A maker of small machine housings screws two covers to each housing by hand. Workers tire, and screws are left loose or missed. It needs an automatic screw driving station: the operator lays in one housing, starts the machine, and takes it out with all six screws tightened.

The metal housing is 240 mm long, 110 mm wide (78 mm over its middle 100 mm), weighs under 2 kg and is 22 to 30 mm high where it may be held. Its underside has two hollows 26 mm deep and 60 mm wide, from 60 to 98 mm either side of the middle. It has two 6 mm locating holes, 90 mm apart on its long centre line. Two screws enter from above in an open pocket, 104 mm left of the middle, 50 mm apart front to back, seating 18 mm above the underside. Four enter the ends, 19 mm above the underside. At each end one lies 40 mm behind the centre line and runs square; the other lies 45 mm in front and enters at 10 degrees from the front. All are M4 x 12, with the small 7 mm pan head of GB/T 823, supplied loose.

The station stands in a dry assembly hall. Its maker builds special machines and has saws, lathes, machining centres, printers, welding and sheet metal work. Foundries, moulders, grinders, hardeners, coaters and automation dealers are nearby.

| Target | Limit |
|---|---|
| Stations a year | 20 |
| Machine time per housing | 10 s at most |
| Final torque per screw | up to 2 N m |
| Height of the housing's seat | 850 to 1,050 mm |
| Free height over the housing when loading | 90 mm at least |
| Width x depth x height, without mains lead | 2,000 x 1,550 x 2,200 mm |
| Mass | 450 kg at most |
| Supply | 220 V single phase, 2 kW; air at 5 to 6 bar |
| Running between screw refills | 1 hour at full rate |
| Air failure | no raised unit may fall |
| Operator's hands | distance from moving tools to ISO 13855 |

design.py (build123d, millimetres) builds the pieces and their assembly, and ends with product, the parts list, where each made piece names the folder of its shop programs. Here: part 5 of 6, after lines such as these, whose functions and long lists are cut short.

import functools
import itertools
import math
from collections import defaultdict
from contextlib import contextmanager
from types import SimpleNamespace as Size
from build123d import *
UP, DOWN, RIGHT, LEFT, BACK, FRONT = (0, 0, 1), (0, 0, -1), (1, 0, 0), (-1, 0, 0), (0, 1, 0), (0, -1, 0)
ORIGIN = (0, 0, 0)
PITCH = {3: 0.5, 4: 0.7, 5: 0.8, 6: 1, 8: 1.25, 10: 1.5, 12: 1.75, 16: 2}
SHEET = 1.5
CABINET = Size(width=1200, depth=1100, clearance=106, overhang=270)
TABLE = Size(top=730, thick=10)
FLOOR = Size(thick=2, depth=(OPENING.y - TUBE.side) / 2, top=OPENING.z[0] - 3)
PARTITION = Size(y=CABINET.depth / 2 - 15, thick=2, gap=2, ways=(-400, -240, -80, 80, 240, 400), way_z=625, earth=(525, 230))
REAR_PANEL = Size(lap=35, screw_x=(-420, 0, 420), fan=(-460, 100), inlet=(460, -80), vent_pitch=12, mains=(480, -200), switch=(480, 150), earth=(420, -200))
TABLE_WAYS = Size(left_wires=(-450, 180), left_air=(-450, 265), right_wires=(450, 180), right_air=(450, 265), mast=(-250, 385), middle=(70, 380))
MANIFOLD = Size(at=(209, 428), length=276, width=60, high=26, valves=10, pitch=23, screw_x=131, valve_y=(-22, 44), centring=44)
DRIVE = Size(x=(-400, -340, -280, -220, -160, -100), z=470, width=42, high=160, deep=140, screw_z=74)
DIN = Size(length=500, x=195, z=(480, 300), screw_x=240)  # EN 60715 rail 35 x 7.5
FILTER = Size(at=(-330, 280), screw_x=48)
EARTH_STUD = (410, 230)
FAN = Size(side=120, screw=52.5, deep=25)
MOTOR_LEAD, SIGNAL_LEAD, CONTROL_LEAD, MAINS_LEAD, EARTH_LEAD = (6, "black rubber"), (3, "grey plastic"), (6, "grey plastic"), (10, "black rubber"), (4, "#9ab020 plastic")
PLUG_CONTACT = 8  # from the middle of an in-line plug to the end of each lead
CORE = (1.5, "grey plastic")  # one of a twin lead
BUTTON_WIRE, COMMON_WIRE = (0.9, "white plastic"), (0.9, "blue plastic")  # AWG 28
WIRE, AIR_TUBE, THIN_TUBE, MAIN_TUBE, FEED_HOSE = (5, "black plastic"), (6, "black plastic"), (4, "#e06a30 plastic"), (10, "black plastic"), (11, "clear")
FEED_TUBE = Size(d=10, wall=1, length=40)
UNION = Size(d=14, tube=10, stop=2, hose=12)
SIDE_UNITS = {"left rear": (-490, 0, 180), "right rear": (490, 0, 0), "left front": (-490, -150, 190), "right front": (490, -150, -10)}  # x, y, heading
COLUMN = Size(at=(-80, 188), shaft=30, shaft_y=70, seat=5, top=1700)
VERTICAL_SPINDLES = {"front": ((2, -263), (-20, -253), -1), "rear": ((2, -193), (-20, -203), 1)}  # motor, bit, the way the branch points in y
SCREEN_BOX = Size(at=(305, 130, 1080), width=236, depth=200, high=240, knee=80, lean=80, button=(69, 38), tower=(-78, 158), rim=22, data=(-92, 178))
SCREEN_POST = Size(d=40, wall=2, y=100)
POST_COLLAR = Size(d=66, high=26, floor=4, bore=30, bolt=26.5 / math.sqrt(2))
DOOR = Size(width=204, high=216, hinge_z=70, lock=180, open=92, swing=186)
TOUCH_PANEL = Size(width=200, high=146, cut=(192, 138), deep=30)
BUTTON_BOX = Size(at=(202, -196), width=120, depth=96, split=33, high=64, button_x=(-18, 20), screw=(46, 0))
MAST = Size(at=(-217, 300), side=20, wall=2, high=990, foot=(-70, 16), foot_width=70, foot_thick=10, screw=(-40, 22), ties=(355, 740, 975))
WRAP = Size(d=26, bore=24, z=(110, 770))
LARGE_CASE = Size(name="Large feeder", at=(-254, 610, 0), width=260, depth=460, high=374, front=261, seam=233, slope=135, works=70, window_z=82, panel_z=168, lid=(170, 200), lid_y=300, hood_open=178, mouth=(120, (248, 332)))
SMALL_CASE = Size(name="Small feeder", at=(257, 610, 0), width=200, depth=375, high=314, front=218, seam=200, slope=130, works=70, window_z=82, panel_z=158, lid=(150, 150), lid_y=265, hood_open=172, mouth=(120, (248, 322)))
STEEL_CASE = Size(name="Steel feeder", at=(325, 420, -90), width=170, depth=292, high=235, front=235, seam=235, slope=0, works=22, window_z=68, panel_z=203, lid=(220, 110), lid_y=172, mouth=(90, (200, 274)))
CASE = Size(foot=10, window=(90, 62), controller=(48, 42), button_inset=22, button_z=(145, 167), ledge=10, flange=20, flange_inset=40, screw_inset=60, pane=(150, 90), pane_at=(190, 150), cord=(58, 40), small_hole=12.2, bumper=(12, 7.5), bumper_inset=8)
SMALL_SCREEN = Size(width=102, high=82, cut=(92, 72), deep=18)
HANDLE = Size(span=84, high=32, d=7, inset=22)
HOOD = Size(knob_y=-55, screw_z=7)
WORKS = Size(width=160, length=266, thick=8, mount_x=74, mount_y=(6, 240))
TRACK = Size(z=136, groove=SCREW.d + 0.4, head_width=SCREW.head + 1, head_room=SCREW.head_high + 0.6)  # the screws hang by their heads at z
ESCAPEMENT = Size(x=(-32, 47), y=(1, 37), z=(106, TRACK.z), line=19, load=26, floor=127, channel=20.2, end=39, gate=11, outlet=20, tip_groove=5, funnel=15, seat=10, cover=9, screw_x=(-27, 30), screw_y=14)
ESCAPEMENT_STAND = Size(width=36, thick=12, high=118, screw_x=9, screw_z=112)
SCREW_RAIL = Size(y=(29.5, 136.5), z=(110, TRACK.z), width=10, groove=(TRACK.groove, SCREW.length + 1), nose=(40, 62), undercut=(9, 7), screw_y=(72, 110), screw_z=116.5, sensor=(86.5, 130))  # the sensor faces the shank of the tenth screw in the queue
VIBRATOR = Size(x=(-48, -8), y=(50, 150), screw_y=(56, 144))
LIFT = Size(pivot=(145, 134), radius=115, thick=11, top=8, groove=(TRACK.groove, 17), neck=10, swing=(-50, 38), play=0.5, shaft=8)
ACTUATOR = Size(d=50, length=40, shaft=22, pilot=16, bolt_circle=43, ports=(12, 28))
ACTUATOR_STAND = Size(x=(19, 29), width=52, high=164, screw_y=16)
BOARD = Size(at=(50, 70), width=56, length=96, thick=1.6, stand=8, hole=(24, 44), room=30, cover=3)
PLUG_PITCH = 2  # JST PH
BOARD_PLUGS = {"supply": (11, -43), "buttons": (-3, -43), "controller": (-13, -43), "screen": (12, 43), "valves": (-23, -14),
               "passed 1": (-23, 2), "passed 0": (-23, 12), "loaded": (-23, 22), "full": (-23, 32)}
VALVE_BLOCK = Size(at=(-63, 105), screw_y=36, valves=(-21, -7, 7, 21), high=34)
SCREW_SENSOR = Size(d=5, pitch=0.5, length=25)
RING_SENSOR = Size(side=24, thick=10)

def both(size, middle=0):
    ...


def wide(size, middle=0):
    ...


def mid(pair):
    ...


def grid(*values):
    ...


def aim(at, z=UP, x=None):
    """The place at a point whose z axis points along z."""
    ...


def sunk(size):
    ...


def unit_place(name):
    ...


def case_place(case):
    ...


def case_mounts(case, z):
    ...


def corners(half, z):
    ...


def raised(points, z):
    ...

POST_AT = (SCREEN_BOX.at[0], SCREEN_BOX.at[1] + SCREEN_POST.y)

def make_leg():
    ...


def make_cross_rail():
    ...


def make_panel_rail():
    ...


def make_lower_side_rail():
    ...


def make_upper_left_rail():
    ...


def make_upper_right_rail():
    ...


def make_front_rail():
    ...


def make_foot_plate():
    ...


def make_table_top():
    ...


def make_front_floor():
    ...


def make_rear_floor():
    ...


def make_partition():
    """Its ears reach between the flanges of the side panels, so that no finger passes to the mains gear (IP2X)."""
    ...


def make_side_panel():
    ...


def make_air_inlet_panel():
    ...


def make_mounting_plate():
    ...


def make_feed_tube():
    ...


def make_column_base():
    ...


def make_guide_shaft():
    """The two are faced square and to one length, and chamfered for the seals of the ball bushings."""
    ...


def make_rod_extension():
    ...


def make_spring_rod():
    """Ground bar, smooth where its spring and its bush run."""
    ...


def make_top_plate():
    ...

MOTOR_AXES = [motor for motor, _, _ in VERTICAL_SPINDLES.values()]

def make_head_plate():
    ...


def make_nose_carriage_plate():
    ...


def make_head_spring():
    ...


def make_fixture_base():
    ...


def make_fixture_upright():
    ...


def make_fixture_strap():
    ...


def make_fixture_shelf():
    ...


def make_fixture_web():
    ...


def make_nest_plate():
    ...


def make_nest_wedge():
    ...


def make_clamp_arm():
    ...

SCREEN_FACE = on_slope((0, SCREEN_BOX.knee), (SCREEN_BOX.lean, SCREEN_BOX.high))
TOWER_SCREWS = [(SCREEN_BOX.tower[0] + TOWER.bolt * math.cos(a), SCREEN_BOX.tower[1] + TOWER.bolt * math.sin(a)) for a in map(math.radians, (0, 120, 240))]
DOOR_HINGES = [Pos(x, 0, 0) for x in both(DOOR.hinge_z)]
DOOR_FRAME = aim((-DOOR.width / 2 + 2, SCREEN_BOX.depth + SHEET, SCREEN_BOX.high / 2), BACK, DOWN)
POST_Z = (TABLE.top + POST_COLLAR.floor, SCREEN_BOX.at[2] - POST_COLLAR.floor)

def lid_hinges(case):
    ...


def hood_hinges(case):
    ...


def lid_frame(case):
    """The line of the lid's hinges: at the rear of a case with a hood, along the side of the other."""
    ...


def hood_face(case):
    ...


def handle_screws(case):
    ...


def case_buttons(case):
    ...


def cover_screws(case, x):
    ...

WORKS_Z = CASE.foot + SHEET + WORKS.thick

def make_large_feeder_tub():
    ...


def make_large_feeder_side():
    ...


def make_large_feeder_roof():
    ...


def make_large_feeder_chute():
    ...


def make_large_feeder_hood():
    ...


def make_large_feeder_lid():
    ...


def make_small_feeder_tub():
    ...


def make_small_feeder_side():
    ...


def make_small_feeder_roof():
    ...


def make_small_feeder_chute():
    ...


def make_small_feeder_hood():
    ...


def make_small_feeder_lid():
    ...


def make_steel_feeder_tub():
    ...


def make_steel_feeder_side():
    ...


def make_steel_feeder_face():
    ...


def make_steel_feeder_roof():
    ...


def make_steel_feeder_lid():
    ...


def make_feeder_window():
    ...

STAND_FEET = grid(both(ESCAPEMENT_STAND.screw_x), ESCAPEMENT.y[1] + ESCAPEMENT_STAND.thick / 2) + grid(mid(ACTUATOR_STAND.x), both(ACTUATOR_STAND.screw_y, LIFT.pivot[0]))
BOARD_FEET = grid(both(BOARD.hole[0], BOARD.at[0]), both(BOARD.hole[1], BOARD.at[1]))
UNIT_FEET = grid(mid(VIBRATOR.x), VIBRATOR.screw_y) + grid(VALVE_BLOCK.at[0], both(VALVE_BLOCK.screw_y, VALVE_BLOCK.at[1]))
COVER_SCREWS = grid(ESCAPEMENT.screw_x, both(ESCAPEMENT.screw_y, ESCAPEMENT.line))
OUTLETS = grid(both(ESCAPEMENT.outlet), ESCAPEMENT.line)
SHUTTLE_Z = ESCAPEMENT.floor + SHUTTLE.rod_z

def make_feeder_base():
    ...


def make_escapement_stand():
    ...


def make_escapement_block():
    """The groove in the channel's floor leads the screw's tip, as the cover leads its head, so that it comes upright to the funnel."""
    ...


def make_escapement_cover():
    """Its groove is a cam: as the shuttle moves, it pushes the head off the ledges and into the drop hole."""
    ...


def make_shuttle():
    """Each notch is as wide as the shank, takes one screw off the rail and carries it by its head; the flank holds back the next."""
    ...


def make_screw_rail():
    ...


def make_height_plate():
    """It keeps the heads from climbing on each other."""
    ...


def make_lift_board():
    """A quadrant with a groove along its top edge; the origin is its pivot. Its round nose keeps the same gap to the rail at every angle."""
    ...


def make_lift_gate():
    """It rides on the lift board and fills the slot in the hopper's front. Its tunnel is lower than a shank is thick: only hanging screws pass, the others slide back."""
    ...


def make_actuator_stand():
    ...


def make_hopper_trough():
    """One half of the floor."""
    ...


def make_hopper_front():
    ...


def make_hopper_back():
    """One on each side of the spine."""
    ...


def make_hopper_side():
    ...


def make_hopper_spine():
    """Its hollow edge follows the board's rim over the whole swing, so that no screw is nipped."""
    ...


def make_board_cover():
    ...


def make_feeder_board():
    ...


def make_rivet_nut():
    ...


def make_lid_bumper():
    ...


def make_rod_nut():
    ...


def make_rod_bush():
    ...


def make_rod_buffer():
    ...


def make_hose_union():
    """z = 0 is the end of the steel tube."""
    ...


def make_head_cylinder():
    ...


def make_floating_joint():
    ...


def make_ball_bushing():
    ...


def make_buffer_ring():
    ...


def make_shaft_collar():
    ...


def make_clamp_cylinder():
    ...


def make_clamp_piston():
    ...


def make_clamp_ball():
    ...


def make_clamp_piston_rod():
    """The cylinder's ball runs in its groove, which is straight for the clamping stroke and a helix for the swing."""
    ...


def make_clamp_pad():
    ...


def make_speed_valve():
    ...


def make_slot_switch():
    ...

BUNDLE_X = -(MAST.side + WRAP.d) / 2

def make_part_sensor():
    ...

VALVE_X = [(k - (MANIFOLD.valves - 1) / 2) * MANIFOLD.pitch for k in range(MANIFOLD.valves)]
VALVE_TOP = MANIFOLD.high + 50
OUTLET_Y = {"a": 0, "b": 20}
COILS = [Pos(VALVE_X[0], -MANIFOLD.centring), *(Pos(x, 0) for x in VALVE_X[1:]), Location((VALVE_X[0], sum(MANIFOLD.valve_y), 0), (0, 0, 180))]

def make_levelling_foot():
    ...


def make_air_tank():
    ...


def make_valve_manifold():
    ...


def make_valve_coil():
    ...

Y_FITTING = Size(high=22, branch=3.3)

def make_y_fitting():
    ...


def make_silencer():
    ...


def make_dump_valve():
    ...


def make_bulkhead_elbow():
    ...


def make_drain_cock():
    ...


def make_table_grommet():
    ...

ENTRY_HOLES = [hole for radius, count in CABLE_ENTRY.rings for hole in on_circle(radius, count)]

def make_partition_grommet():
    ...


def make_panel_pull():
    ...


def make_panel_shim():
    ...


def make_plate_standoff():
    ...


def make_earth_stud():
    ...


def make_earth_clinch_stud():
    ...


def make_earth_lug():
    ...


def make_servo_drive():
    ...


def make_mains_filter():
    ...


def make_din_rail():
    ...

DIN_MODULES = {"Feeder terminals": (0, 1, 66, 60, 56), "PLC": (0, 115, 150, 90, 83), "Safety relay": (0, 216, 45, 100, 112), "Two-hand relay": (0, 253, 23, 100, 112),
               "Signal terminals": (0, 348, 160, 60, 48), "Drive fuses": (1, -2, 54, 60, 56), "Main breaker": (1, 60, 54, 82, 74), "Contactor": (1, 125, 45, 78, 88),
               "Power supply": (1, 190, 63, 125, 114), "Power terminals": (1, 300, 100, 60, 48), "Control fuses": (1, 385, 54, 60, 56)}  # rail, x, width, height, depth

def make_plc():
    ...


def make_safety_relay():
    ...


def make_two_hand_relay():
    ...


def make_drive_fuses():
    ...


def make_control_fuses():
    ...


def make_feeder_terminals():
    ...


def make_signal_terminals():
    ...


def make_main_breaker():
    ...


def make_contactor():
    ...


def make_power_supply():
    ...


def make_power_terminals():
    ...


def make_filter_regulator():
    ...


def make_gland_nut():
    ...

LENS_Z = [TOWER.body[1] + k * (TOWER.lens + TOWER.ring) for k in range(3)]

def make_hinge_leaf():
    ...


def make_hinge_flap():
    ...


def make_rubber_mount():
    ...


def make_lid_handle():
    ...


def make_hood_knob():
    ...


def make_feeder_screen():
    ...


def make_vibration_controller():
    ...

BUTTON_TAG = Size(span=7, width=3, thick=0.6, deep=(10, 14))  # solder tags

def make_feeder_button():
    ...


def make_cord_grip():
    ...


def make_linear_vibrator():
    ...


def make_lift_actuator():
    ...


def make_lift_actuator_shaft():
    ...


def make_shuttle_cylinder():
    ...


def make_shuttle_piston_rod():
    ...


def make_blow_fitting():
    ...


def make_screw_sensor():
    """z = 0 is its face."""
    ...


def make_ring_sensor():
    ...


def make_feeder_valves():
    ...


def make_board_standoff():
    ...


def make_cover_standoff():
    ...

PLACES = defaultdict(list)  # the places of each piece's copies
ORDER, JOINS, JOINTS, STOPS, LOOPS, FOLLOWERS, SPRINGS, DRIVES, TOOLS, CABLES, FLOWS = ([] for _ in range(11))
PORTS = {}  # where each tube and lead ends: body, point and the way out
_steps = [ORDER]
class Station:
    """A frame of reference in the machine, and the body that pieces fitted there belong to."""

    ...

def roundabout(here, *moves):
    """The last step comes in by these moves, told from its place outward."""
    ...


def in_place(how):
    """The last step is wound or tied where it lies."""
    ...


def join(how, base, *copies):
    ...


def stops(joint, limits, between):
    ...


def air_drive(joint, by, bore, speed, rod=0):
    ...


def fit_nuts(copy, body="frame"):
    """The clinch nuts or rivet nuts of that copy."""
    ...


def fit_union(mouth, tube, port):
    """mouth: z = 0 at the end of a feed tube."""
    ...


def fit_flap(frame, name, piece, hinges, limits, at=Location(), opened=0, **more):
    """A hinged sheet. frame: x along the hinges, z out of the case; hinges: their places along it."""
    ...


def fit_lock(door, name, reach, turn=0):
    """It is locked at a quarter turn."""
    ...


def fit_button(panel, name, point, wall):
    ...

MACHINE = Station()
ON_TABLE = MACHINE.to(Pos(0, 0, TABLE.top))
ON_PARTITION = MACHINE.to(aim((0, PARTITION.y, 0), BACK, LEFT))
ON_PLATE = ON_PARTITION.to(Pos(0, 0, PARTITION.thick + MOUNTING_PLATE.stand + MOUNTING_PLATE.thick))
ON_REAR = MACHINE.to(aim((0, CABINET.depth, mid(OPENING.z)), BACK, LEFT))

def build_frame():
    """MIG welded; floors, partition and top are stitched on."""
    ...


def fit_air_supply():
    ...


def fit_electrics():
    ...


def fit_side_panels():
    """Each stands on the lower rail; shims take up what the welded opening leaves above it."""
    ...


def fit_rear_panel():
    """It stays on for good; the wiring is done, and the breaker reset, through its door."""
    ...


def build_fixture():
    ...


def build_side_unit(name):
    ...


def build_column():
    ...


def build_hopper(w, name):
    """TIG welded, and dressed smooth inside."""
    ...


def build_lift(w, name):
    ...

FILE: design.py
def build_escapement(w, name):
    e = ESCAPEMENT
    shuttle = w.joint(f"{name} shuttle", "slide", (0, e.line, SHUTTLE_Z), RIGHT, [0, e.outlet])
    with w.group(f"{name} escapement", FRONT):
        block = w.put("Escapement block")
        shuttle.put("Shuttle", (0, e.line, e.floor))
        nose = (e.x[1], e.line, SHUTTLE_Z)
        pair = w.step([w.copy("Shuttle cylinder", nose), shuttle.copy("Shuttle piston rod", nose)], RIGHT)
        w.put("Escapement cover", (0, 0, e.z[1]))
        w.fit("Cap screw M3x16", raised(COVER_SCREWS, e.z[1] + e.cover))
        w.fit("Blow fitting", raised(OUTLETS, e.z[1] + e.cover))
        fit_screw_sensor(w.to(Pos(0, e.load, e.z[1] + TRACK.head_room)), f"{name} loaded")
        for k, (x, y) in enumerate(OUTLETS):
            mouth = w.to(aim((x, y, e.z[0] + e.seat - FEED_TUBE.length), DOWN))
            tube = mouth.put("Feed tube", (0, 0, -FEED_TUBE.length))
            join("glue", block, tube)  # retaining compound
            sensor = mouth.to(Pos(0, 0, UNION.stop + UNION.hose - RING_SENSOR.thick))
            join("clamp", fit_union(mouth, tube, f"{name} outlet {k}"), sensor.put("Ring sensor", travel=15))
            sensor.port(f"{name} passed {k}", (math.copysign(7, x), -RING_SENSOR.side / 2, RING_SENSOR.thick / 2), FRONT)
        w.put("Escapement stand", (0, e.y[1], 0), BACK)
        w.fit("Cap screw M4x20", grid(both(ESCAPEMENT_STAND.screw_x), e.y[1] + ESCAPEMENT_STAND.thick, ESCAPEMENT_STAND.screw_z), BACK)
    stops(shuttle.body, [0, e.outlet], pair)
    air_drive(shuttle.body, pair, 10, 200)
    w.fit("Cap screw M4x12", raised(STAND_FEET[:2], sunk(4) - WORKS.thick), DOWN)


def fit_screw_sensor(face, port):
    face.put("Screw sensor", travel=15)
    face.port(port, (0, 0, SCREW_SENSOR.length), UP)


def build_feeder_works(w, name):
    top = BOARD.stand + BOARD.thick
    w.put("Feeder base")
    build_hopper(w, name)
    build_lift(w, name)
    w.put("Feeder valves", (*VALVE_BLOCK.at, 0))
    w.put("Linear vibrator")
    w.fit("Cap screw M4x12", raised(UNIT_FEET, 6))
    w.put("Screw rail", come=FRONT, travel=100)
    w.put("Height plate", come=RIGHT, travel=12)
    w.fit("Cap screw M4x20", grid(SCREW_RAIL.width / 2 + SHEET, SCREW_RAIL.screw_y, SCREW_RAIL.screw_z), RIGHT)
    fit_screw_sensor(w.to(aim((-TRACK.groove / 2 - 0.2, *SCREW_RAIL.sensor), LEFT)), f"{name} full")
    w.fit("Board standoff", raised(BOARD_FEET, 0), UP, 20)
    w.put("Feeder board", (*BOARD.at, BOARD.stand))
    w.fit("Cover standoff", raised(BOARD_FEET, top), UP, 10)
    w.put("Board cover", (*BOARD.at, top + BOARD.room))
    w.fit("Button screw M3x8", raised(BOARD_FEET, top + BOARD.room + BOARD.cover), UP, 10)
    build_escapement(w, name)


def works_of(case):
    return Station(case_place(case) * Pos(0, case.works, WORKS_Z))


def build_feeder(case):
    f, name, side_x = Station(case_place(case)), case.name.lower(), (case.width - SHEET) / 2
    f.fit("Rubber mount", case_mounts(case, 0))
    tub = fit_nuts(f.put(f"{case.name} tub"))
    with f.group(f"{name} works", UP, 400):
        build_feeder_works(works_of(case), name)
    f.fit("Cap screw M5x16", case_mounts(case, WORKS_Z), UP, case.high)
    join("snap", tub, *f.fit("Vibration controller", [(0, 0, case.panel_z)], FRONT), *f.fit("Feeder button", case_buttons(case), FRONT),
         *f.fit("Cord grip", grid(both(CASE.cord[0]), 0, CASE.cord[1]), FRONT))
    with f.group(f"{name} cover", UP, 400):
        roof = fit_nuts(f.put(f"{case.name} roof"))
        for turn in (0, 180) if case.slope else ():
            join("weld", roof, f.put(f"{case.name} chute", Location((0, mid(case.mouth[1]), 0), (0, 0, turn)), DOWN))
        join("weld", roof, f.put(f"{case.name} side", (-side_x, 0, 0), LEFT), fit_nuts(f.put(f"{case.name} {'side' if case.slope else 'face'}", (side_x, 0, 0), RIGHT)))  # TIG
    for way in (LEFT, RIGHT):
        f.fit("Button screw M3x5", cover_screws(case, way[0] * case.width / 2), way, 12)

    lid, sheet = fit_flap(f.to(lid_frame(case)), f"{name} lid", f"{case.name} lid", lid_hinges(case), [0, 180])
    ledge = case.depth - case.lid_y - case.lid[1] / 2 if case.slope else (case.width - case.lid[1]) / 2
    bumpers = f.to(lid_frame(case)).each("Lid bumper", [aim((x, ledge - CASE.bumper_inset, 0), DOWN) for x in both(case.lid[0] / 2 - CASE.ledge)])
    join("glue", roof, *bumpers)  # self-adhesive
    stops(lid.body, [0], (sheet, roof))
    stops(lid.body, [180], (sheet, bumpers[0]))
    if case.slope:
        line = Pos(0, hood_hinges(case)[0].position.Y, case.high)
        lip, undone = (0, -SHEET, case.seam + HOOD.screw_z), 360 * 7 / PITCH[3]
        screw = f.joint(f"{name} hood screw", "screw", lip, FRONT, [0, undone], pitch=PITCH[3], comes_out=True)
        hood, sheet = fit_flap(f.to(line), f"{name} hood", f"{case.name} hood", [line.inverse() * place for place in hood_hinges(case)], [0, case.hood_open], line.inverse(), after={screw.body: undone})
        screw.fit("Button screw M3x6", [lip], FRONT, 12)
        face = hood.to(line.inverse() * hood_face(case))
        with amended(hood.body):
            face.put("Hood knob", (0, HOOD.knob_y, 0))
            face.fit("Button screw M4x8", [(0, HOOD.knob_y, -SHEET)], DOWN)
        stops(hood.body, [0], (sheet, roof))
        screen = face.put("Feeder screen")
        join("snap", sheet, screen)  # its clips are drawn up by screws
        with amended(lid.body):
            stops(hood.body, [case.hood_open], (screen, lid.put("Lid handle", (0, HANDLE.inset - case.lid[1], SHEET))))
            lid.fit("Button screw M4x8", handle_screws(case), DOWN)
    else:
        pane = f.to(aim((case.width / 2, *CASE.pane_at), RIGHT, BACK))
        pane.put("Feeder window", travel=20)
        pane.fit("Button screw M3x6", grid(wide(CASE.pane[0] - 14), wide(CASE.pane[1] - 14), 3), UP, 12)


@contextmanager
def amended(group):
    """More steps for a group that is built aside."""
    _steps.append(next(step["steps"] for step in _steps[-1] if step.get("group") == group))
    yield
    _steps.pop()


def build_controls():
    b, box = SCREEN_BOX, MACHINE.to(Pos(SCREEN_BOX.at))
    post, bolts = MACHINE.to(Pos(POST_AT)), (POST_COLLAR.bolt,) * 2
    grip = (SCREEN_POST.d / 2 + 20, 0, mid((POST_COLLAR.floor, POST_COLLAR.high)))
    foot, head = post.to(Location((0, 0, TABLE.top), (0, 0, 180))), post.to(aim((0, 0, b.at[2]), DOWN))
    foot.put("Post collar")
    foot.fit("Cap screw M5x35", corners(bolts, POST_COLLAR.high))
    post.put("Screen post", (0, 0, POST_Z[0]))
    foot.fit("Cap screw M6x20", [grip], RIGHT, 25)
    with box.group("screen box"):
        shell = fit_nuts(box.put("Screen box shell"))
        sides = [box.put("Screen box side", (way[0] * (b.width - SHEET) / 2, 0, 0), way) for way in (LEFT, RIGHT)]
        with box.group("screen box back", BACK):
            back = fit_nuts(box.put("Screen box back"))
        join("weld", shell, *sides, back)  # TIG, dressed
        box.put("Screen box doubler", (0, SCREEN_POST.y, SHEET))
        roundabout(box, (0, 0, 40), (0, 200, 0))
        head.put("Post collar")
        head.fit("Cap screw M5x35", corners(bolts, POST_COLLAR.high))
        face = box.to(SCREEN_FACE)
        panel, glass = face.step([face.copy("Touch panel"), face.copy("Touch glass")])
        join("snap", shell, panel)  # its clips are drawn up by screws
        join("glue", panel, glass)
        join("snap", shell, *box.fit("Cord grip", [(*b.data, 0)], DOWN))
        for name, x in zip(("Start button", "Halt button"), both(b.button[0])):
            fit_button(box.to(aim(ORIGIN, FRONT)), name, (x, b.button[1], 0), SHEET)
        tower = box.to(Pos(*b.tower, b.high))
        tower.step([tower.copy("Tower light"), *(tower.copy(f"{colour} lens", (0, 0, z)) for colour, z in zip(("Green", "Amber", "Red"), LENS_Z))])
        box.fit("Cap screw M3x10", raised(TOWER_SCREWS, b.high + 5), UP, 15)
        door, sheet = fit_flap(box.to(DOOR_FRAME), "screen box door", "Screen box door", DOOR_HINGES, [-DOOR.open, DOOR.swing - DOOR.open], opened=DOOR.open)
        stops(door.body, [-DOOR.open], (sheet, back))
        fit_lock(door, "door lock", DOOR.lock)
    head.fit("Cap screw M6x20", [grip], RIGHT, 25)

    station = ON_TABLE.to(Pos(BUTTON_BOX.at))
    station.put("Button box")
    station.fit("Cap screw M4x12", grid(both(BUTTON_BOX.screw[0]), 0, 3))
    with station.group("button box lid"):
        station.put("Button box lid")
        for name, x in zip(("Start button", "Emergency stop button"), BUTTON_BOX.button_x):
            fit_button(station, name, (x, 0, BUTTON_BOX.high), 3)
    station.fit("Cap screw M4x12", corners((BUTTON_BOX.width / 2 - 7, BUTTON_BOX.depth / 2 - 7), BUTTON_BOX.split + 4))

    mast = ON_TABLE.to(Pos(MAST.at))
    with mast.group("mast"):
        sole, pole = mast.put("Mast foot"), mast.put("Cable mast", (0, 0, MAST.foot_thick))
        join("weld", sole, pole)
    mast.fit("Cap screw M6x20", grid(MAST.screw[0], both(MAST.screw[1]), MAST.foot_thick))
    wrap = mast.put("Cable wrap", (BUNDLE_X, 0, WRAP.z[0]))
    in_place("wound")
    for z in MAST.ties:
        join("tie", pole, tie := mast.put("Cable tie", (0, 0, z)))
        in_place("tied")
        if z < WRAP.z[1]:
            join("tie", wrap, tie)


def build_machine():
    build_frame()
    fit_side_panels()
    fit_electrics()
    fit_air_supply()
    for case in (LARGE_CASE, SMALL_CASE, STEEL_CASE):
        build_feeder(case)
    build_fixture()
    build_column()
    for name in SIDE_UNITS:
        build_side_unit(name)
    build_controls()
    fit_rear_panel()
    lay_cables()


# ---------------------------------------------------------------- cables, tubes and hoses

def path(here, *points):
    """Points, or (point, direction), with a direction at each."""
    spots = [Vector(p[0] if len(p) == 2 else p) for p in points]
    chords = [(b - a).normalized() for a, b in zip(spots, spots[1:])]
    ways = [p[1] if len(p) == 2 else chords[max(k - 1, 0)] + chords[min(k, len(chords) - 1)] for k, p in enumerate(points)]
    return [[here.body, here.at(spot), here.way(way)] for spot, way in zip(spots, ways)]


def lanes(trunk, count, radius, first=RIGHT):
    """The ways of so many cables that lie side by side round a trunk line."""
    side, out = Vector(first), [[] for _ in range(count)]
    for body, point, way in trunk:
        side = (side - Vector(way) * side.dot(Vector(way)) + Vector(way).cross(Vector(1, 2, 3)) * 1e-3).normalized()
        for k, lane in enumerate(out):
            offset = side * math.cos(math.tau * k / count) + Vector(way).cross(side) * math.sin(math.tau * k / count)
            lane.append([body, [round(v, 2) for v in Vector(point) + offset * radius], way])
    return out


def backwards(points):
    return [[body, point, [-v for v in way]] for body, point, way in reversed(points)]


ENTRY_Y = (PARTITION.y - 30, PARTITION.y + 120)
_free_holes = [(x + aside, PARTITION.way_z + above) for x in PARTITION.ways for aside, above in ENTRY_HOLES]


def take_entry_hole(through):
    """A cable that passes the partition takes the nearest free hole of its grommet."""
    crossing = [point for point in through if point[1][1] in ENTRY_Y]
    if len(crossing) == len(ENTRY_Y):
        x, z = min(_free_holes, key=lambda hole: math.dist(hole, crossing[0][1][::2]))
        _free_holes.remove((x, z))
        for point in crossing:
            point[1] = [round(x, 2), point[1][1], round(z, 2)]


def cable(kind, start, *parts):
    """From the port named first, along the paths, to the port named last."""
    *middle, end = parts
    through = [PORTS[start], *itertools.chain(*middle), *backwards([PORTS[end]])]
    take_entry_hole(through)
    CABLES.extend({"d": kind[0], "finish": kind[1], "through": way} for way in (lanes(through, 2, PLUG_PITCH / 2) if kind is CORE else [through]))


def through_table(at):
    return [((*at, TABLE.top + 8), DOWN), ((*at, TABLE.top - 30), DOWN)]


def through_partition(way):
    return [((PARTITION.ways[way], y, PARTITION.way_z), BACK) for y in ENTRY_Y]


def panel_ports():
    for k, x in enumerate(DRIVE.x):
        for name, y in (("supply", -45), ("power", -10), ("encoder", 31), ("bus", 19)):
            ON_PLATE.port(f"drive {k} {name}", (x, DRIVE.z + y, DRIVE.deep + 12), UP)
    for name, (rail, x, width, high, deep) in DIN_MODULES.items():
        count = max(2, width // 9)
        for k, (y, n) in enumerate(grid((high / 2 - 7, 7 - high / 2), list(range(count)))):
            ON_PLATE.port(f"{name} {k}", (x + (n + 0.5 - count / 2) * width / count, DIN.z[rail] + y, deep - 16), UP)
    for name, x in (("in", 25), ("out", -25)):
        ON_PLATE.port(f"filter {name}", (FILTER.at[0] + x, FILTER.at[1], 42), UP)


_terminals = (f"Signal terminals {k}" for k in itertools.count())


def valve_port(valve, end, twin=0):
    """An outlet of a valve; two cylinders share one through a Y fitting."""
    name = f"valve {valve} {end} {twin}"
    MACHINE.port(name, (MANIFOLD.at[0] + VALVE_X[valve] + Y_FITTING.branch * twin, MANIFOLD.at[1] + OUTLET_Y[end], FLOOR.top + VALVE_TOP + Y_FITTING.high * abs(twin)), UP)
    return name


def motor_leads(name, drive, loop, plug, trunks):
    """Power and encoder lead, each with its in-line plug at that point of the loop."""
    for kind, lane, trunk in zip(("power", "encoder"), lanes(loop, 2, 7, Vector(PORTS[f"{name} spindle power"][1]) - Vector(PORTS[f"{name} spindle encoder"][1])), trunks):
        body, point, way = lane[plug]
        Station(body=body).put("Lead plug", aim(point, way, (Vector(point) - Vector(loop[plug][1])).cross(Vector(way)).cross(Vector(way))), way, 40)
        for half, side in (("plug", -1), ("socket", 1)):
            Station(body=body).port(half, Vector(point) + Vector(way) * side * PLUG_CONTACT, Vector(way) * side)
        tied = [PORTS[f"{name} spindle {kind} tie"]] if name in SIDE_UNITS else []
        cable(MOTOR_LEAD, f"{name} spindle {kind}", tied, lane[:plug], "plug")
        cable(MOTOR_LEAD, "socket", lane[plug + 1:], trunk, f"drive {drive} {kind}")


def wire_side(side):
    s, m = (-1 if side == "left" else 1), MACHINE
    wires, air = getattr(TABLE_WAYS, f"{side}_wires"), getattr(TABLE_WAYS, f"{side}_air")
    behind = [(-330, 790, 620), (0, 830, 590)] if s < 0 else [((385, 820, 570), (-0.2, 0.2, -1))]
    trunks = lanes(path(m, *through_table(wires), (s * 430, 260, 590), *through_partition(0 if s < 0 else 5), *behind), 4, 5)
    front, rear = (Station(body=f"{side} {row} carriage") for row in ("front", "rear"))
    if s < 0:
        loop = path(front, ((-460, -186, 1012), (0, -1, -0.1)), (-488, -222, 982), (-556, -235, 880), (-582, -238, 800))
        loop += path(m, ((-622, -235, 700), (-0.1, 0, -1)), ((-652, -215, 595), (-1, 0.6, 0)), (-680, -160, 700), (-660, -90, 752), (-630, 20, 748))
    else:
        loop = path(front, ((460, -182, 1012), (0, -1, -0.1)), (482, -222, 992), (512, -235, 945), (498, -235, 885))
        loop += path(m, ((470, -235, 796), DOWN), ((556, -240, 744), RIGHT), (645, -205, 785), (650, -120, 775), (630, 20, 748))
    motor_leads(f"{side} front", 2 - s, loop + path(m, (s * 590, 130, 755), ((s * 500, 180, 785), (-s, 0, 0))), 2 if s < 0 else 3, trunks[:2])
    loop = path(rear, ((s * 465, 38, 1012), (0, 1, -0.1)), (s * 490, 82, 985), (s * 540, 105, 900)) + path(m, ((s * 455, 172, 800), (-s * 0.3, 0.3, -1)))
    motor_leads(f"{side} rear", 1 - s, loop, 2, trunks[2:])

    above = [((s * 670, 95, 778), (-s * 0.4, 1, 0)), (s * 590, 235, 770), ((s * 505, air[1], 790), (-s, 0, 0)), *through_table(air)]
    fan = [(-330, 250, 560), (-60, 330, 500), (130, 425, 400)] if s < 0 else [(420, 290, 540), (330, 400, 410)]
    tubes = iter(lanes(path(m, *above, *fan), 8, 9))
    leads = iter(lanes(path(m, *above, (s * 340, 370, 635), *through_partition(1 if s < 0 else 4), *([(-260, 720, 590)] if s < 0 else [(150, 750, 635), (-220, 740, 600)])), 8, 4.2))
    for twin, row in ((-1, "front"), (1, "rear")):
        name = f"{side} {row}"
        unit, slide = Station(unit_place(name)), Station(unit_place(name), f"{name} slide")
        for k, (end, switch) in enumerate((("a", "out"), ("b", "home"))):
            hang = lambda n: path(unit, ((208 - 8 * (n == 1) + 4 * n, s * (38 + 5 * n), 52 + 8 * twin), (-0.6, s, -0.25)))
            over = lambda y, z: [((225, y, z), RIGHT)] * (k == 0) + [((316 + 16 * k, y, 178), (0, 0.1 * s, -1))]
            cable(AIR_TUBE, f"{name} slide {end}", hang(k), next(tubes), valve_port((1 if s < 0 else 6) + (twin > 0), end))
            cable(AIR_TUBE, f"{name} feed {end}", path(slide, *over(s * 17, 218)), hang(2 + k), next(tubes), valve_port((3 if s < 0 else 8) + (twin > 0), end))
            y = 2 * k - 1
            cable(CORE, f"{name} slide {switch}", path(unit, ((280, 11 * y, 168), RIGHT), ((298, 12 * y, 130), DOWN)), hang(4 + k), next(leads), next(_terminals))
            cable(CORE, f"{name} feed {switch}", path(slide, ((290, 22 * y, 198), RIGHT), ((310, 24 * y, 160), DOWN)), hang(6 + k), next(leads), next(_terminals))


def wire_head():
    m, head = MACHINE, Station(body="head")
    x, y = MAST.at[0] + BUNDLE_X, MAST.at[1]
    down = [((x, y, 1500), DOWN), ((x, y, 1150), DOWN), ((x, y, 835), DOWN), *through_table(TABLE_WAYS.mast)]
    motors = lanes(path(m, *down, (-150, 400, 610), (30, 420, 610), *through_partition(3), ((115, 795, 590), (0.3, 0.2, -1))), 8, 8.5)[:4]
    rise, fan = [((x + 6, y - 8, 1780), (-0.2, 0.1, -1)), ((x, y, 1620), DOWN)], [(-130, 370, 560), (90, 430, 420)]
    tubes = lanes(path(m, *down, *fan), 8, 8.5)[4:6]
    leads = lanes(path(m, *down, (-170, 430, 640), *through_partition(2), (-200, 730, 590)), 8, 8.5)[6:]
    for k, row in enumerate(VERTICAL_SPINDLES):
        near = COLUMN.at[1] + MOTOR_AXES[k][1]
        loop = path(head, ((-142, near - 12, 1540), (-1, -0.3, -0.9)))
        loop += path(m, ((-208, -65 + 40 * k, 1472), (-0.7, 1, -0.7)), ((-228 + 14 * k, 120, 1448 + 4 * k), (-0.1, 1, 0)))  # slack: with the head right up it still bends on five diameters
        loop += path(m, ((-247 + 28 * k, 210, 1495), (0, 0.6, 1)), ((x - 8 + 16 * k, y - 38, 1555), BACK))
        motor_leads(f"top {row}", 4 + k, loop, 3, motors[2 * k:2 * k + 2])
    upper = lanes(path(m, *rise), 4, 6.2)
    cable(AIR_TUBE, "head a", path(m, ((-160, 225, 1848), (-1, 0.8, 0))), upper[0], tubes[0], valve_port(0, "a"))
    cable(AIR_TUBE, "head b", path(m, ((-165, 230, 1872), (-1, 0.8, -0.9))), upper[2], tubes[1], valve_port(0, "b", 1))
    cable(AIR_TUBE, "head pilot", path(m, ((-172, 222, 1842), (-1, 1, 0)), *rise, *down, *fan), valve_port(0, "b", -1))
    cable(CORE, "head out", path(m, ((-160, 245, 1850), (-1, 0.7, 0))), upper[1], leads[0], next(_terminals))
    cable(CORE, "head home", path(m, ((-160, 215, 1868), (-1, 0.8, -0.7))), upper[3], leads[1], next(_terminals))

def wire_feeder(case):
    """Its own leads and tubes; gives the ways in for supply, air and hoses."""
    w, f, name, e = works_of(case), Station(case_place(case)), case.name.lower(), ESCAPEMENT
    (x, y), (vx, vy) = BOARD.at, VALVE_BLOCK.at
    for port, (px, py) in BOARD_PLUGS.items():
        w.port(f"{name} board {port}", (x + px, y + py, BOARD.stand + BOARD.thick), UP)
    front = vy + VALVE_BLOCK.valves[0] - 6.5
    w.port(f"{name} coils", (vx + 7, front, 28), FRONT)
    w.port(f"{name} air", (vx - 2, front, 20), FRONT)
    w.port(f"{name} vibrator", (mid(VIBRATOR.x) - 8, mid(VIBRATOR.y) - 15, 66), FRONT)
    for port, px in (("in", 12), ("out", -12)):
        f.port(f"{name} controller {port}", (px, 10, case.panel_z - CASE.controller[1] / 2 + 0.3), DOWN)
    cable(SIGNAL_LEAD, f"{name} board valves", path(w, ((10, 56, 26), LEFT), ((-38, 56, 28), LEFT)), f"{name} coils")
    cable(CORE, f"{name} board controller", path(w, ((x - 13, 12, 26), (0, -1, 0.2)), ((x - 14, -8, 70), UP)), f"{name} controller in")
    cable(CORE, f"{name} vibrator", path(w, ((-45, 75, 66), LEFT), ((-53, 60, 68), FRONT), ((-40, -8, 84), (0.6, -0.6, 0.6))), f"{name} controller out")
    sensors = {"loaded": [((8, 50, 182), (0.3, 1, 0)), ((17, 88, 120), DOWN)], "full": [((-44, 95, 148), UP), ((-12, 99, 168), RIGHT), ((16, 101, 130), DOWN)],
               "passed 0": [((-6, 56, 72), RIGHT), ((14, 70, 66), (0, 1, -0.5))], "passed 1": [((22, 54, 62), (-0.4, 1, -0.4))]}
    for sensor, way in sensors.items():
        cable(SIGNAL_LEAD, f"{name} {sensor}", path(w, *way, ((15, y + BOARD_PLUGS[sensor][1], 42), DOWN)), f"{name} board {sensor}")
    # Each button has a pin of its own; their inner tags are linked and go to 0 V on the middle pin.
    (px, _, lower), (_, _, upper) = case_buttons(case)
    for tag, pz in zip(("feed", "common", "link", "empty"), (*wide(BUTTON_TAG.span, lower), *wide(BUTTON_TAG.span, upper))):
        f.port(f"{name} {tag} tag", (px - BUTTON_TAG.width / 2, mid(BUTTON_TAG.deep), pz), LEFT)
    for k, (tag, kind) in enumerate((("empty", BUTTON_WIRE), ("common", COMMON_WIRE), ("feed", BUTTON_WIRE)), -1):
        plug_x, plug_y = x + BOARD_PLUGS["buttons"][0], y + BOARD_PLUGS["buttons"][1]
        w.port("pin", (plug_x - k * PLUG_PITCH, plug_y, BOARD.stand + BOARD.thick), UP)
        cable(kind, "pin", path(w, ((plug_x - k * PLUG_PITCH, 10, 28 + 3 * k), (0, -1, 0.3))), path(f, ((px - 26 + 4 * k, 12 + 2 * k, 112), UP)), f"{name} {tag} tag")
    cable(COMMON_WIRE, f"{name} common tag", path(f, ((px - 9, mid(BUTTON_TAG.deep), mid((lower, upper))), UP)), f"{name} link tag")
    if case.slope:
        f.to(hood_face(case), f"{name} hood").port(f"{name} screen", (30, 20, -SMALL_SCREEN.deep), DOWN)
        slack = path(f, ((60, case.slope + 98, case.high - 55), (-0.3, 0, 1)), ((38, case.slope + 50, case.high - 24), FRONT),
                     ((30, case.slope - 8, case.high - 68), FRONT))  # pays out as the hood opens
        cable(SIGNAL_LEAD, f"{name} board screen", path(w, ((64, 128, 27), (0.2, 1, 0.3)), ((77, 148, 70), UP), ((77, 150, 170), UP)), slack, f"{name} screen")
    blows = [(*outlet, e.z[1] + e.cover + 15) for outlet in OUTLETS]
    shuttle = grid([e.x[1] + px for px in (7, 26)], e.line, SHUTTLE_Z + 18)
    lift = grid([ACTUATOR_STAND.x[1] + px for px in ACTUATOR.ports], LIFT.pivot[0], LIFT.pivot[1] + ACTUATOR.d / 2 + 8)
    outlets = grid(vx, [vy + py for py in VALVE_BLOCK.valves[:2]]) + [(px, vy + py) for py in VALVE_BLOCK.valves[2:] for px in (vx + 6, vx - 6)]
    for (px, py), (ux, uy, uz), arch in zip(outlets, blows + shuttle + lift, (186, 192, 198, 206, 198, 206)):
        w.port("valve", (px, py, VALVE_BLOCK.high), UP)
        w.port("user", (ux, uy, uz), UP)
        cable(THIN_TUBE, "valve", path(w, ((px, py, uz), UP), ((mid((px, ux)), mid((py, uy)), arch), (ux - px, uy - py, 0))), "user")
    mouth, bend = e.z[0] + e.seat - FEED_TUBE.length - UNION.stop - UNION.hose, 36
    hose = lambda px: path(f, ((px, -14, case.window_z - 20), BACK)) + path(w, ((px, e.line - bend, mouth - bend), BACK), ((px, e.line, mouth), UP))
    gripped = lambda side: path(f, *(((side * CASE.cord[0], py, CASE.cord[1]), BACK) for py in (-14, 10)))
    return Size(supply=gripped(1) + path(w, ((x + 10, 10, 24), BACK)), air=gripped(-1), hoses=[hose(px) for px in both(e.outlet)])


def wire_table():
    m = MACHINE
    ways = {case.name.lower(): wire_feeder(case) for case in (LARGE_CASE, SMALL_CASE, STEEL_CASE)}
    hole = [((*TABLE_WAYS.middle, TABLE.top + 20), DOWN), through_table(TABLE_WAYS.middle)[1]]
    ring = lambda *onward: lanes(path(m, *hole, *onward), 13, 17)
    leads, feeds, clamps = ring((20, 430, 635), *through_partition(2))[:6], ring(((66, 384, 600), (-0.1, 0.2, -1)))[6:9], ring((120, 400, 540), (220, 430, 400))[9:]
    for k, ((name, way), lead, feed) in enumerate(zip(ways.items(), leads, feeds)):
        cable(CONTROL_LEAD, f"{name} board supply", backwards(way.supply), lead, path(m, ((-50 + 10 * k, 715, 565), DOWN)), f"Feeder terminals {4 - 2 * k}")
        cable(AIR_TUBE, f"{name} air", backwards(way.air), feed, f"dump feeder {k}")
    onward = lanes(path(m, ((-200, 740, 570), (-1, 0, -0.4))), 3, 3)
    cable(SIGNAL_LEAD, "part sensor", path(m, ((*PORTS["part sensor"][1][:2], 850), DOWN), ((35, 60, 790), BACK), ((55, 320, 785), BACK)), leads[3], onward[0], next(_terminals))
    cable(CORE, "front clamp shut", path(m, ((-8, -126, 875), DOWN), ((20, -80, 800), BACK), ((30, 150, 770), BACK), ((49, 320, 785), BACK)), leads[4], onward[1], next(_terminals))
    cable(CORE, "rear clamp shut", path(m, ((18, 55, 860), (0, 0.3, -1)), ((24, 150, 770), BACK), ((44, 320, 785), BACK)), leads[5], onward[2], next(_terminals))
    for k, end in enumerate("ab"):
        loop = [((-72 + 22 * k, -124, 830), DOWN), ((-5, -122, 768 + 20 * k), RIGHT), ((45 + 8 * k, -80, 788), BACK), ((45 + 8 * k, 150, 765), BACK), ((60 + 8 * k, 320, 785), BACK)]
        cable(AIR_TUBE, f"front clamp {end}", path(m, *loop), clamps[k], valve_port(5, end, -1))
        cable(AIR_TUBE, f"rear clamp {end}", path(m, ((150 - 20 * k, 60, 850), (0, 0.3, -1)), ((100 - 8 * k, 200, 745), BACK), ((88 - 8 * k, 320, 785), BACK)), clamps[2 + k], valve_port(5, end, 1))

    for k, row in enumerate(("front", "rear")):
        left, right, top = Station(body=f"left {row} slide"), Station(body=f"right {row} slide"), Station(body="nose carriage")
        cable(FEED_HOSE, f"left {row} hose", path(left, ((-345, -80 + 110 * k, 1060), (-1, 1.2, 0.3))), path(m, (-375 + 25 * k, 170 + 40 * k, 1020), ((-305 + 30 * k, 490, 815), (0.3, 1, -0.5))),
              ways["large feeder"].hoses[k], f"large feeder outlet {k}")
        cable(FEED_HOSE, f"right {row} hose", path(right, ((318, -70 + 100 * k, 1015), (1, 1.2, 0))), path(m, ((372 - 15 * k, 230, 920), (0, 1, -0.5)), ((255 - 30 * k, 340, 810), (-0.3, 1, -0.3))),
              ways["steel feeder"].hoses[1 - k], f"steel feeder outlet {1 - k}")
        arch = [((-100, -115, 1095), (0, -0.3, 1)), (-150, -90, 1180), ((-205, -50, 1215), (-1, 0.8, 0))] if k == 0 else [((-100, 38, 1102), (0, 0.3, 1)), (-135, 48, 1200), ((-190, 56, 1250), (-1, 0.3, 0))]
        fall = [((-240 + 12 * k, 30 + 45 * k, 1110), (0, 0.3, -1)), (-195 + 14 * k, 220, 880), (-120, 345 - 14 * k, 830), ((110, 490 - 20 * k, 825), (1, 0.5, 0))]
        cable(FEED_HOSE, f"top {row} hose", path(top, *arch), path(m, *fall), ways["small feeder"].hoses[k], f"small feeder outlet {k}")


def wire_controls():
    m, b, box = MACHINE, SCREEN_BOX, MACHINE.to(Pos(SCREEN_BOX.at))
    box.to(SCREEN_FACE).port("touch panel", (0, -30, -TOUCH_PANEL.deep), DOWN)
    box.port("tower light", (*b.tower, b.high), DOWN)
    for name, x in zip(("start", "halt"), both(b.button[0])):
        box.port(name, (x, 36, b.button[1]), BACK)
    post = lanes(path(m, ((*POST_AT, b.at[2] + 10), DOWN), *through_table(POST_AT), (250, 330, 600), *through_partition(3), (0, 760, 630)), 4, 4.5)
    for name, lane in zip(("halt", "touch panel", "start", "tower light"), post):
        cable(WIRE, name, lane, {"touch panel": "Control fuses 4", "start": "Two-hand relay 1"}.get(name) or next(_terminals))
    box.to(SCREEN_FACE).port("panel data", (-60, -30, -TOUCH_PANEL.deep), DOWN)
    drop = path(box, ((*b.data, 30), DOWN), ((*b.data, -10), DOWN)) + path(m, ((190, 350, 1000), (-0.3, 0.5, -1)), ((178, 385, 890), (-0.3, 0, -1)), *through_table(TABLE_WAYS.middle))
    cable(CONTROL_LEAD, "panel data", drop, lanes(path(m, *through_partition(3), (-40, 760, 640)), 1, 17, UP)[0], "PLC 2")
    under = lanes(path(m, ((*BUTTON_BOX.at, TABLE.top + 2), DOWN), through_table(BUTTON_BOX.at)[1], ((200, -60, 640), BACK), ((190, 200, 640), BACK), *through_partition(3), (-20, 750, 600)), 2, 3)
    for x, lane, end in zip(BUTTON_BOX.button_x[::-1], under, ("Safety relay 0", "Two-hand relay 0")):
        ON_TABLE.port("table button", (BUTTON_BOX.at[0] + x, BUTTON_BOX.at[1], BUTTON_BOX.high - 36), DOWN)
        cable(WIRE, "table button", lane, end)


def wire_cabinet():
    m, r = MACHINE, ON_REAR

    def link(kind, start, end, out=170):
        a, b = Vector(PORTS[start][1]), Vector(PORTS[end][1])
        cable(kind, start, path(m, (((a.X + b.X) / 2, ON_PLATE.at()[1] + out, (a.Z + b.Z) / 2), (b.X - a.X, 0, b.Z - a.Z))), end)

    for name, y in zip(("switch in", "switch out"), both(5.5, REAR_PANEL.switch[1])):
        r.port(name, (REAR_PANEL.switch[0], y, SHEET - 45), DOWN)
    plug = (-REAR_PANEL.mains[0], CABINET.depth + 260, 19)
    m.put("Mains plug", aim(plug, BACK))
    m.port("mains", plug, FRONT)
    cable(MAINS_LEAD, "mains", path(r, ((*REAR_PANEL.mains, 50), DOWN), ((*REAR_PANEL.mains, -40), DOWN), ((REAR_PANEL.mains[0], 0, -130), BACK)), "switch in")
    cable(MAINS_LEAD, "switch out", "Power terminals 21")
    for start, end in (("Power terminals 20", "Main breaker 6"), ("Main breaker 0", "filter in"), ("filter out", "Contactor 5"), ("Contactor 6", "Power supply 7"), ("Contactor 0", "Drive fuses 11"),
                       ("Power supply 6", "Control fuses 6"), ("Control fuses 0", "Safety relay 7"), ("Control fuses 1", "Safety relay 8"), ("Control fuses 2", "PLC 31"), ("Control fuses 3", "Signal terminals 33"),
                       ("Safety relay 6", "Contactor 4"), ("Safety relay 5", "Feeder terminals 13"), ("Safety relay 9", "Two-hand relay 3"), ("Safety relay 1", "PLC 15"), ("Two-hand relay 2", "PLC 13"),
                       ("Feeder terminals 6", "PLC 4"), ("PLC 14", "Signal terminals 32"), ("PLC 30", "Signal terminals 31")):
        link(WIRE, start, end)
    for k in range(len(DRIVE.x)):
        link(WIRE, f"Drive fuses {k}", f"drive {k} supply", 210 + 7 * k)
        link(SIGNAL_LEAD, f"drive {k} bus", f"PLC {16 + k}", 205 + 5 * k)
    ON_PLATE.port("earth stud", (*EARTH_STUD, 2), UP)
    link(EARTH_LEAD, "Power terminals 19", "earth stud", 80)
    r.port("panel earth", (*REAR_PANEL.earth, -2), DOWN)
    cable(EARTH_LEAD, "panel earth", "Power terminals 18")
    cable(EARTH_LEAD, "door earth", path(r, ((-295, 40, -70), FRONT), ((-250, -90, -130), (1, 0, -1)), ((-100, -20, -200), RIGHT), ((200, -150, -300), (1, 0, -0.5))), "Power terminals 14")
    link(EARTH_LEAD, "Power terminals 17", "frame earth", 110)
    for side, terminal in ((-1, 16), (1, 15)):
        cable(EARTH_LEAD, f"side earth {side}", f"Power terminals {terminal}")
    r.port("fan", (REAR_PANEL.fan[0] + FAN.screw, REAR_PANEL.fan[1] - FAN.screw + 10, -FAN.deep), DOWN)
    cable(CORE, "fan", "Control fuses 5")
    for k, lane in enumerate(lanes(path(m, ((300, 400, 520), UP), *through_partition(4), (130, 800, 580)), len(COILS), 11)):
        cable(WIRE, f"coil {k}", lane, f"PLC {22 + k if k < 8 else 20 - k}")
    cable(WIRE, "dump coil", path(m, ((-50, 445, 585), (-1, 0, 0.6)), *through_partition(2), (-170, 760, 580)), "Safety relay 3")
    cable(SIGNAL_LEAD, "pressure switch", path(m, ((-20, 432, 590), (-1, 0, 0.4)), *through_partition(2), (-220, 750, 560)), next(_terminals))

    cable(MAIN_TUBE, "regulator", "air outside")
    cable(MAIN_TUBE, "air inside", path(m, (400, 370, 470), ((100, 335, 560), LEFT), ((-180, 365, 520), (-1, 0.4, -0.3))), "tank in")
    cable(MAIN_TUBE, "tank out", path(m, ((-128, 455, 510), (0.3, 1, 0.1))), "dump in")
    cable(MAIN_TUBE, "dump out", path(m, (250, 508, 440), (400, 490, 300), ((435, 462, 225), (0, -0.7, -1))), "manifold in")
    cable(MAIN_TUBE, "tank drain", path(m, ((-60, 400, 190), RIGHT), ((130, 524, 185), RIGHT), ((330, 520, 200), (1, 0, 0.2))), "drain inside")


def lay_cables():
    panel_ports()
    wire_side("left")
    wire_side("right")
    wire_head()
    wire_table()
    wire_controls()
    wire_cabinet()


if __name__ == "__main__":
    build_machine()
    assembly = Compound(children=[
        *[place * make_lower_side_rail() for place in PLACES["Lower side rail"]],  # Lower side rail
        *[place * make_leg() for place in PLACES["Leg"]],  # Leg
        *[place * make_foot_plate() for place in PLACES["Foot plate"]],  # Foot plate
        *[place * make_panel_rail() for place in PLACES["Panel rail"]],  # Panel rail
        *[place * make_cross_rail() for place in PLACES["Cross rail"]],  # Cross rail
        *[place * make_upper_left_rail() for place in PLACES["Upper left rail"]],  # Upper left rail
        *[place * make_upper_right_rail() for place in PLACES["Upper right rail"]],  # Upper right rail
        *[place * make_front_floor() for place in PLACES["Front floor"]],  # Front floor
        *[place * make_rear_floor() for place in PLACES["Rear floor"]],  # Rear floor
        *[place * make_front_rail() for place in PLACES["Front rail"]],  # Front rail
        *[place * make_partition() for place in PLACES["Partition"]],  # Partition
        *[place * make_earth_clinch_stud() for place in PLACES["Earth clinch stud"]],  # Earth clinch stud
        *[place * make_table_top() for place in PLACES["Table top"]],  # Table top
        *[place * make_rivet_nut() for place in PLACES["Rivet nut"]],  # Rivet nut
        *[place * make_earth_lug() for place in PLACES["Earth lug"]],  # Earth lug
        *[place * make_levelling_foot() for place in PLACES["Levelling foot"]],  # Levelling foot
        *[place * make_table_grommet() for place in PLACES["Table grommet"]],  # Table grommet
        *[place * make_partition_grommet() for place in PLACES["Partition grommet"]],  # Partition grommet
        *[place * make_side_panel() for place in PLACES["Side panel"]],  # Side panel
        *[place * make_panel_shim() for place in PLACES["Panel shim"]],  # Panel shim
        *[place * make_panel_pull() for place in PLACES["Panel pull"]],  # Panel pull
        *[place * make_air_inlet_panel() for place in PLACES["Air inlet panel"]],  # Air inlet panel
        *[place * make_filter_regulator() for place in PLACES["Filter regulator"]],  # Filter regulator
        *[place * make_bulkhead_elbow() for place in PLACES["Bulkhead elbow"]],  # Bulkhead elbow
        *[place * make_gland_nut() for place in PLACES["Gland nut"]],  # Gland nut
        *[place * make_drain_cock() for place in PLACES["Drain cock"]],  # Drain cock
        *[place * make_plate_standoff() for place in PLACES["Plate standoff"]],  # Plate standoff
        *[place * make_mounting_plate() for place in PLACES["Mounting plate"]],  # Mounting plate
        *[place * make_servo_drive() for place in PLACES["Servo drive"]],  # Servo drive
        *[place * make_mains_filter() for place in PLACES["Mains filter"]],  # Mains filter
        *[place * make_earth_stud() for place in PLACES["Earth stud"]],  # Earth stud
        *[place * make_din_rail() for place in PLACES["DIN rail"]],  # DIN rail
        *[place * make_feeder_terminals() for place in PLACES["Feeder terminals"]],  # Feeder terminals
        *[place * make_plc() for place in PLACES["PLC"]],  # PLC
        *[place * make_safety_relay() for place in PLACES["Safety relay"]],  # Safety relay
        *[place * make_two_hand_relay() for place in PLACES["Two-hand relay"]],  # Two-hand relay
        *[place * make_signal_terminals() for place in PLACES["Signal terminals"]],  # Signal terminals
        *[place * make_drive_fuses() for place in PLACES["Drive fuses"]],  # Drive fuses
        *[place * make_main_breaker() for place in PLACES["Main breaker"]],  # Main breaker
        *[place * make_contactor() for place in PLACES["Contactor"]],  # Contactor
        *[place * make_power_supply() for place in PLACES["Power supply"]],  # Power supply
        *[place * make_power_terminals() for place in PLACES["Power terminals"]],  # Power terminals
        *[place * make_control_fuses() for place in PLACES["Control fuses"]],  # Control fuses
        *[place * make_dump_valve() for place in PLACES["Dump valve"]],  # Dump valve
        *[place * make_air_tank() for place in PLACES["Air tank"]],  # Air tank
        *[place * make_valve_manifold() for place in PLACES["Valve manifold"]],  # Valve manifold
        *[place * make_valve_coil() for place in PLACES["Valve coil"]],  # Valve coil
        *[place * make_y_fitting() for place in PLACES["Y fitting"]],  # Y fitting
        *[place * make_silencer() for place in PLACES["Silencer"]],  # Silencer
        *[place * make_rubber_mount() for place in PLACES["Rubber mount"]],  # Rubber mount
        *[place * make_large_feeder_tub() for place in PLACES["Large feeder tub"]],  # Large feeder tub
        *[place * make_feeder_base() for place in PLACES["Feeder base"]],  # Feeder base
        *[place * make_hopper_front() for place in PLACES["Hopper front"]],  # Hopper front
        *[place * make_hopper_trough() for place in PLACES["Hopper trough"]],  # Hopper trough
        *[place * make_hopper_side() for place in PLACES["Hopper side"]],  # Hopper side
        *[place * make_hopper_back() for place in PLACES["Hopper back"]],  # Hopper back
        *[place * make_hopper_spine() for place in PLACES["Hopper spine"]],  # Hopper spine
        *[place * make_actuator_stand() for place in PLACES["Actuator stand"]],  # Actuator stand
        *[place * make_lift_actuator() for place in PLACES["Lift actuator"]],  # Lift actuator
        *[place * make_lift_actuator_shaft() for place in PLACES["Lift actuator shaft"]],  # Lift actuator shaft
        *[place * make_lift_board() for place in PLACES["Lift board"]],  # Lift board
        *[place * make_lift_gate() for place in PLACES["Lift gate"]],  # Lift gate
        *[place * make_feeder_valves() for place in PLACES["Feeder valves"]],  # Feeder valves
        *[place * make_linear_vibrator() for place in PLACES["Linear vibrator"]],  # Linear vibrator
        *[place * make_screw_rail() for place in PLACES["Screw rail"]],  # Screw rail
        *[place * make_height_plate() for place in PLACES["Height plate"]],  # Height plate
        *[place * make_screw_sensor() for place in PLACES["Screw sensor"]],  # Screw sensor
        *[place * make_board_standoff() for place in PLACES["Board standoff"]],  # Board standoff
        *[place * make_feeder_board() for place in PLACES["Feeder board"]],  # Feeder board
        *[place * make_cover_standoff() for place in PLACES["Cover standoff"]],  # Cover standoff
        *[place * make_board_cover() for place in PLACES["Board cover"]],  # Board cover
        *[place * make_escapement_block() for place in PLACES["Escapement block"]],  # Escapement block
        *[place * make_shuttle() for place in PLACES["Shuttle"]],  # Shuttle
        *[place * make_shuttle_cylinder() for place in PLACES["Shuttle cylinder"]],  # Shuttle cylinder
        *[place * make_shuttle_piston_rod() for place in PLACES["Shuttle piston rod"]],  # Shuttle piston rod
        *[place * make_escapement_cover() for place in PLACES["Escapement cover"]],  # Escapement cover
        *[place * make_blow_fitting() for place in PLACES["Blow fitting"]],  # Blow fitting
        *[place * make_feed_tube() for place in PLACES["Feed tube"]],  # Feed tube
        *[place * make_hose_union() for place in PLACES["Hose union"]],  # Hose union
        *[place * make_ring_sensor() for place in PLACES["Ring sensor"]],  # Ring sensor
        *[place * make_escapement_stand() for place in PLACES["Escapement stand"]],  # Escapement stand
        *[place * make_vibration_controller() for place in PLACES["Vibration controller"]],  # Vibration controller
        *[place * make_feeder_button() for place in PLACES["Feeder button"]],  # Feeder button
        *[place * make_cord_grip() for place in PLACES["Cord grip"]],  # Cord grip
        *[place * make_large_feeder_roof() for place in PLACES["Large feeder roof"]],  # Large feeder roof
        *[place * make_large_feeder_chute() for place in PLACES["Large feeder chute"]],  # Large feeder chute
        *[place * make_large_feeder_side() for place in PLACES["Large feeder side"]],  # Large feeder side
        *[place * make_large_feeder_lid() for place in PLACES["Large feeder lid"]],  # Large feeder lid
        *[place * make_hinge_leaf() for place in PLACES["Hinge leaf"]],  # Hinge leaf
        *[place * make_hinge_flap() for place in PLACES["Hinge flap"]],  # Hinge flap
        *[place * make_lid_bumper() for place in PLACES["Lid bumper"]],  # Lid bumper
        *[place * make_large_feeder_hood() for place in PLACES["Large feeder hood"]],  # Large feeder hood
        *[place * make_hood_knob() for place in PLACES["Hood knob"]],  # Hood knob
        *[place * make_feeder_screen() for place in PLACES["Feeder screen"]],  # Feeder screen
        *[place * make_lid_handle() for place in PLACES["Lid handle"]],  # Lid handle
        *[place * make_small_feeder_tub() for place in PLACES["Small feeder tub"]],  # Small feeder tub
        *[place * make_small_feeder_roof() for place in PLACES["Small feeder roof"]],  # Small feeder roof
        *[place * make_small_feeder_chute() for place in PLACES["Small feeder chute"]],  # Small feeder chute
        *[place * make_small_feeder_side() for place in PLACES["Small feeder side"]],  # Small feeder side
        *[place * make_small_feeder_lid() for place in PLACES["Small feeder lid"]],  # Small feeder lid
        *[place * make_small_feeder_hood() for place in PLACES["Small feeder hood"]],  # Small feeder hood
        *[place * make_steel_feeder_tub() for place in PLACES["Steel feeder tub"]],  # Steel feeder tub
        *[place * make_steel_feeder_roof() for place in PLACES["Steel feeder roof"]],  # Steel feeder roof
        *[place * make_steel_feeder_side() for place in PLACES["Steel feeder side"]],  # Steel feeder side
        *[place * make_steel_feeder_face() for place in PLACES["Steel feeder face"]],  # Steel feeder face
        *[place * make_steel_feeder_lid() for place in PLACES["Steel feeder lid"]],  # Steel feeder lid
        *[place * make_feeder_window() for place in PLACES["Feeder window"]],  # Feeder window
        *[place * make_fixture_shelf() for place in PLACES["Fixture shelf"]],  # Fixture shelf
        *[place * make_fixture_web() for place in PLACES["Fixture web"]],  # Fixture web
        *[place * make_clamp_cylinder() for place in PLACES["Clamp cylinder"]],  # Clamp cylinder
        *[place * make_clamp_piston() for place in PLACES["Clamp piston"]],  # Clamp piston
        *[place * make_clamp_piston_rod() for place in PLACES["Clamp piston rod"]],  # Clamp piston rod
        *[place * make_clamp_ball() for place in PLACES["Clamp ball"]],  # Clamp ball
        *[place * make_slot_switch() for place in PLACES["Slot switch"]],  # Slot switch
        *[place * make_fixture_upright() for place in PLACES["Fixture upright"]],  # Fixture upright
        *[place * make_fixture_base() for place in PLACES["Fixture base"]],  # Fixture base
        *[place * make_fixture_strap() for place in PLACES["Fixture strap"]],  # Fixture strap
        *[place * make_nest_plate() for place in PLACES["Nest plate"]],  # Nest plate
        *[place * make_nest_wedge() for place in PLACES["Nest wedge"]],  # Nest wedge
        *[place * make_part_sensor() for place in PLACES["Part sensor"]],  # Part sensor
        *[place * make_speed_valve() for place in PLACES["Speed valve"]],  # Speed valve
        *[place * make_clamp_arm() for place in PLACES["Clamp arm"]],  # Clamp arm
        *[place * make_clamp_pad() for place in PLACES["Clamp pad"]],  # Clamp pad
        *[place * make_column_base() for place in PLACES["Column base"]],  # Column base
        *[place * make_guide_shaft() for place in PLACES["Guide shaft"]],  # Guide shaft
        *[place * make_shaft_collar() for place in PLACES["Shaft collar"]],  # Shaft collar
        *[place * make_buffer_ring() for place in PLACES["Buffer ring"]],  # Buffer ring
        *[place * make_nose_carriage_plate() for place in PLACES["Nose carriage plate"]],  # Nose carriage plate
        *[place * make_ball_bushing() for place in PLACES["Ball bushing"]],  # Ball bushing
        *[place * make_spring_rod() for place in PLACES["Spring rod"]],  # Spring rod
        *[place * make_head_spring() for place in PLACES["Head spring"]],  # Head spring
        *[place * make_head_plate() for place in PLACES["Head plate"]],  # Head plate
        *[place * make_rod_bush() for place in PLACES["Rod bush"]],  # Rod bush
        *[place * make_floating_joint() for place in PLACES["Floating joint"]],  # Floating joint
        *[place * make_rod_extension() for place in PLACES["Rod extension"]],  # Rod extension
        *[place * make_rod_nut() for place in PLACES["Rod nut"]],  # Rod nut
        *[place * make_rod_buffer() for place in PLACES["Rod buffer"]],  # Rod buffer
        *[place * make_top_plate() for place in PLACES["Top plate"]],  # Top plate
        *[place * make_head_cylinder() for place in PLACES["Head cylinder"]],  # Head cylinder
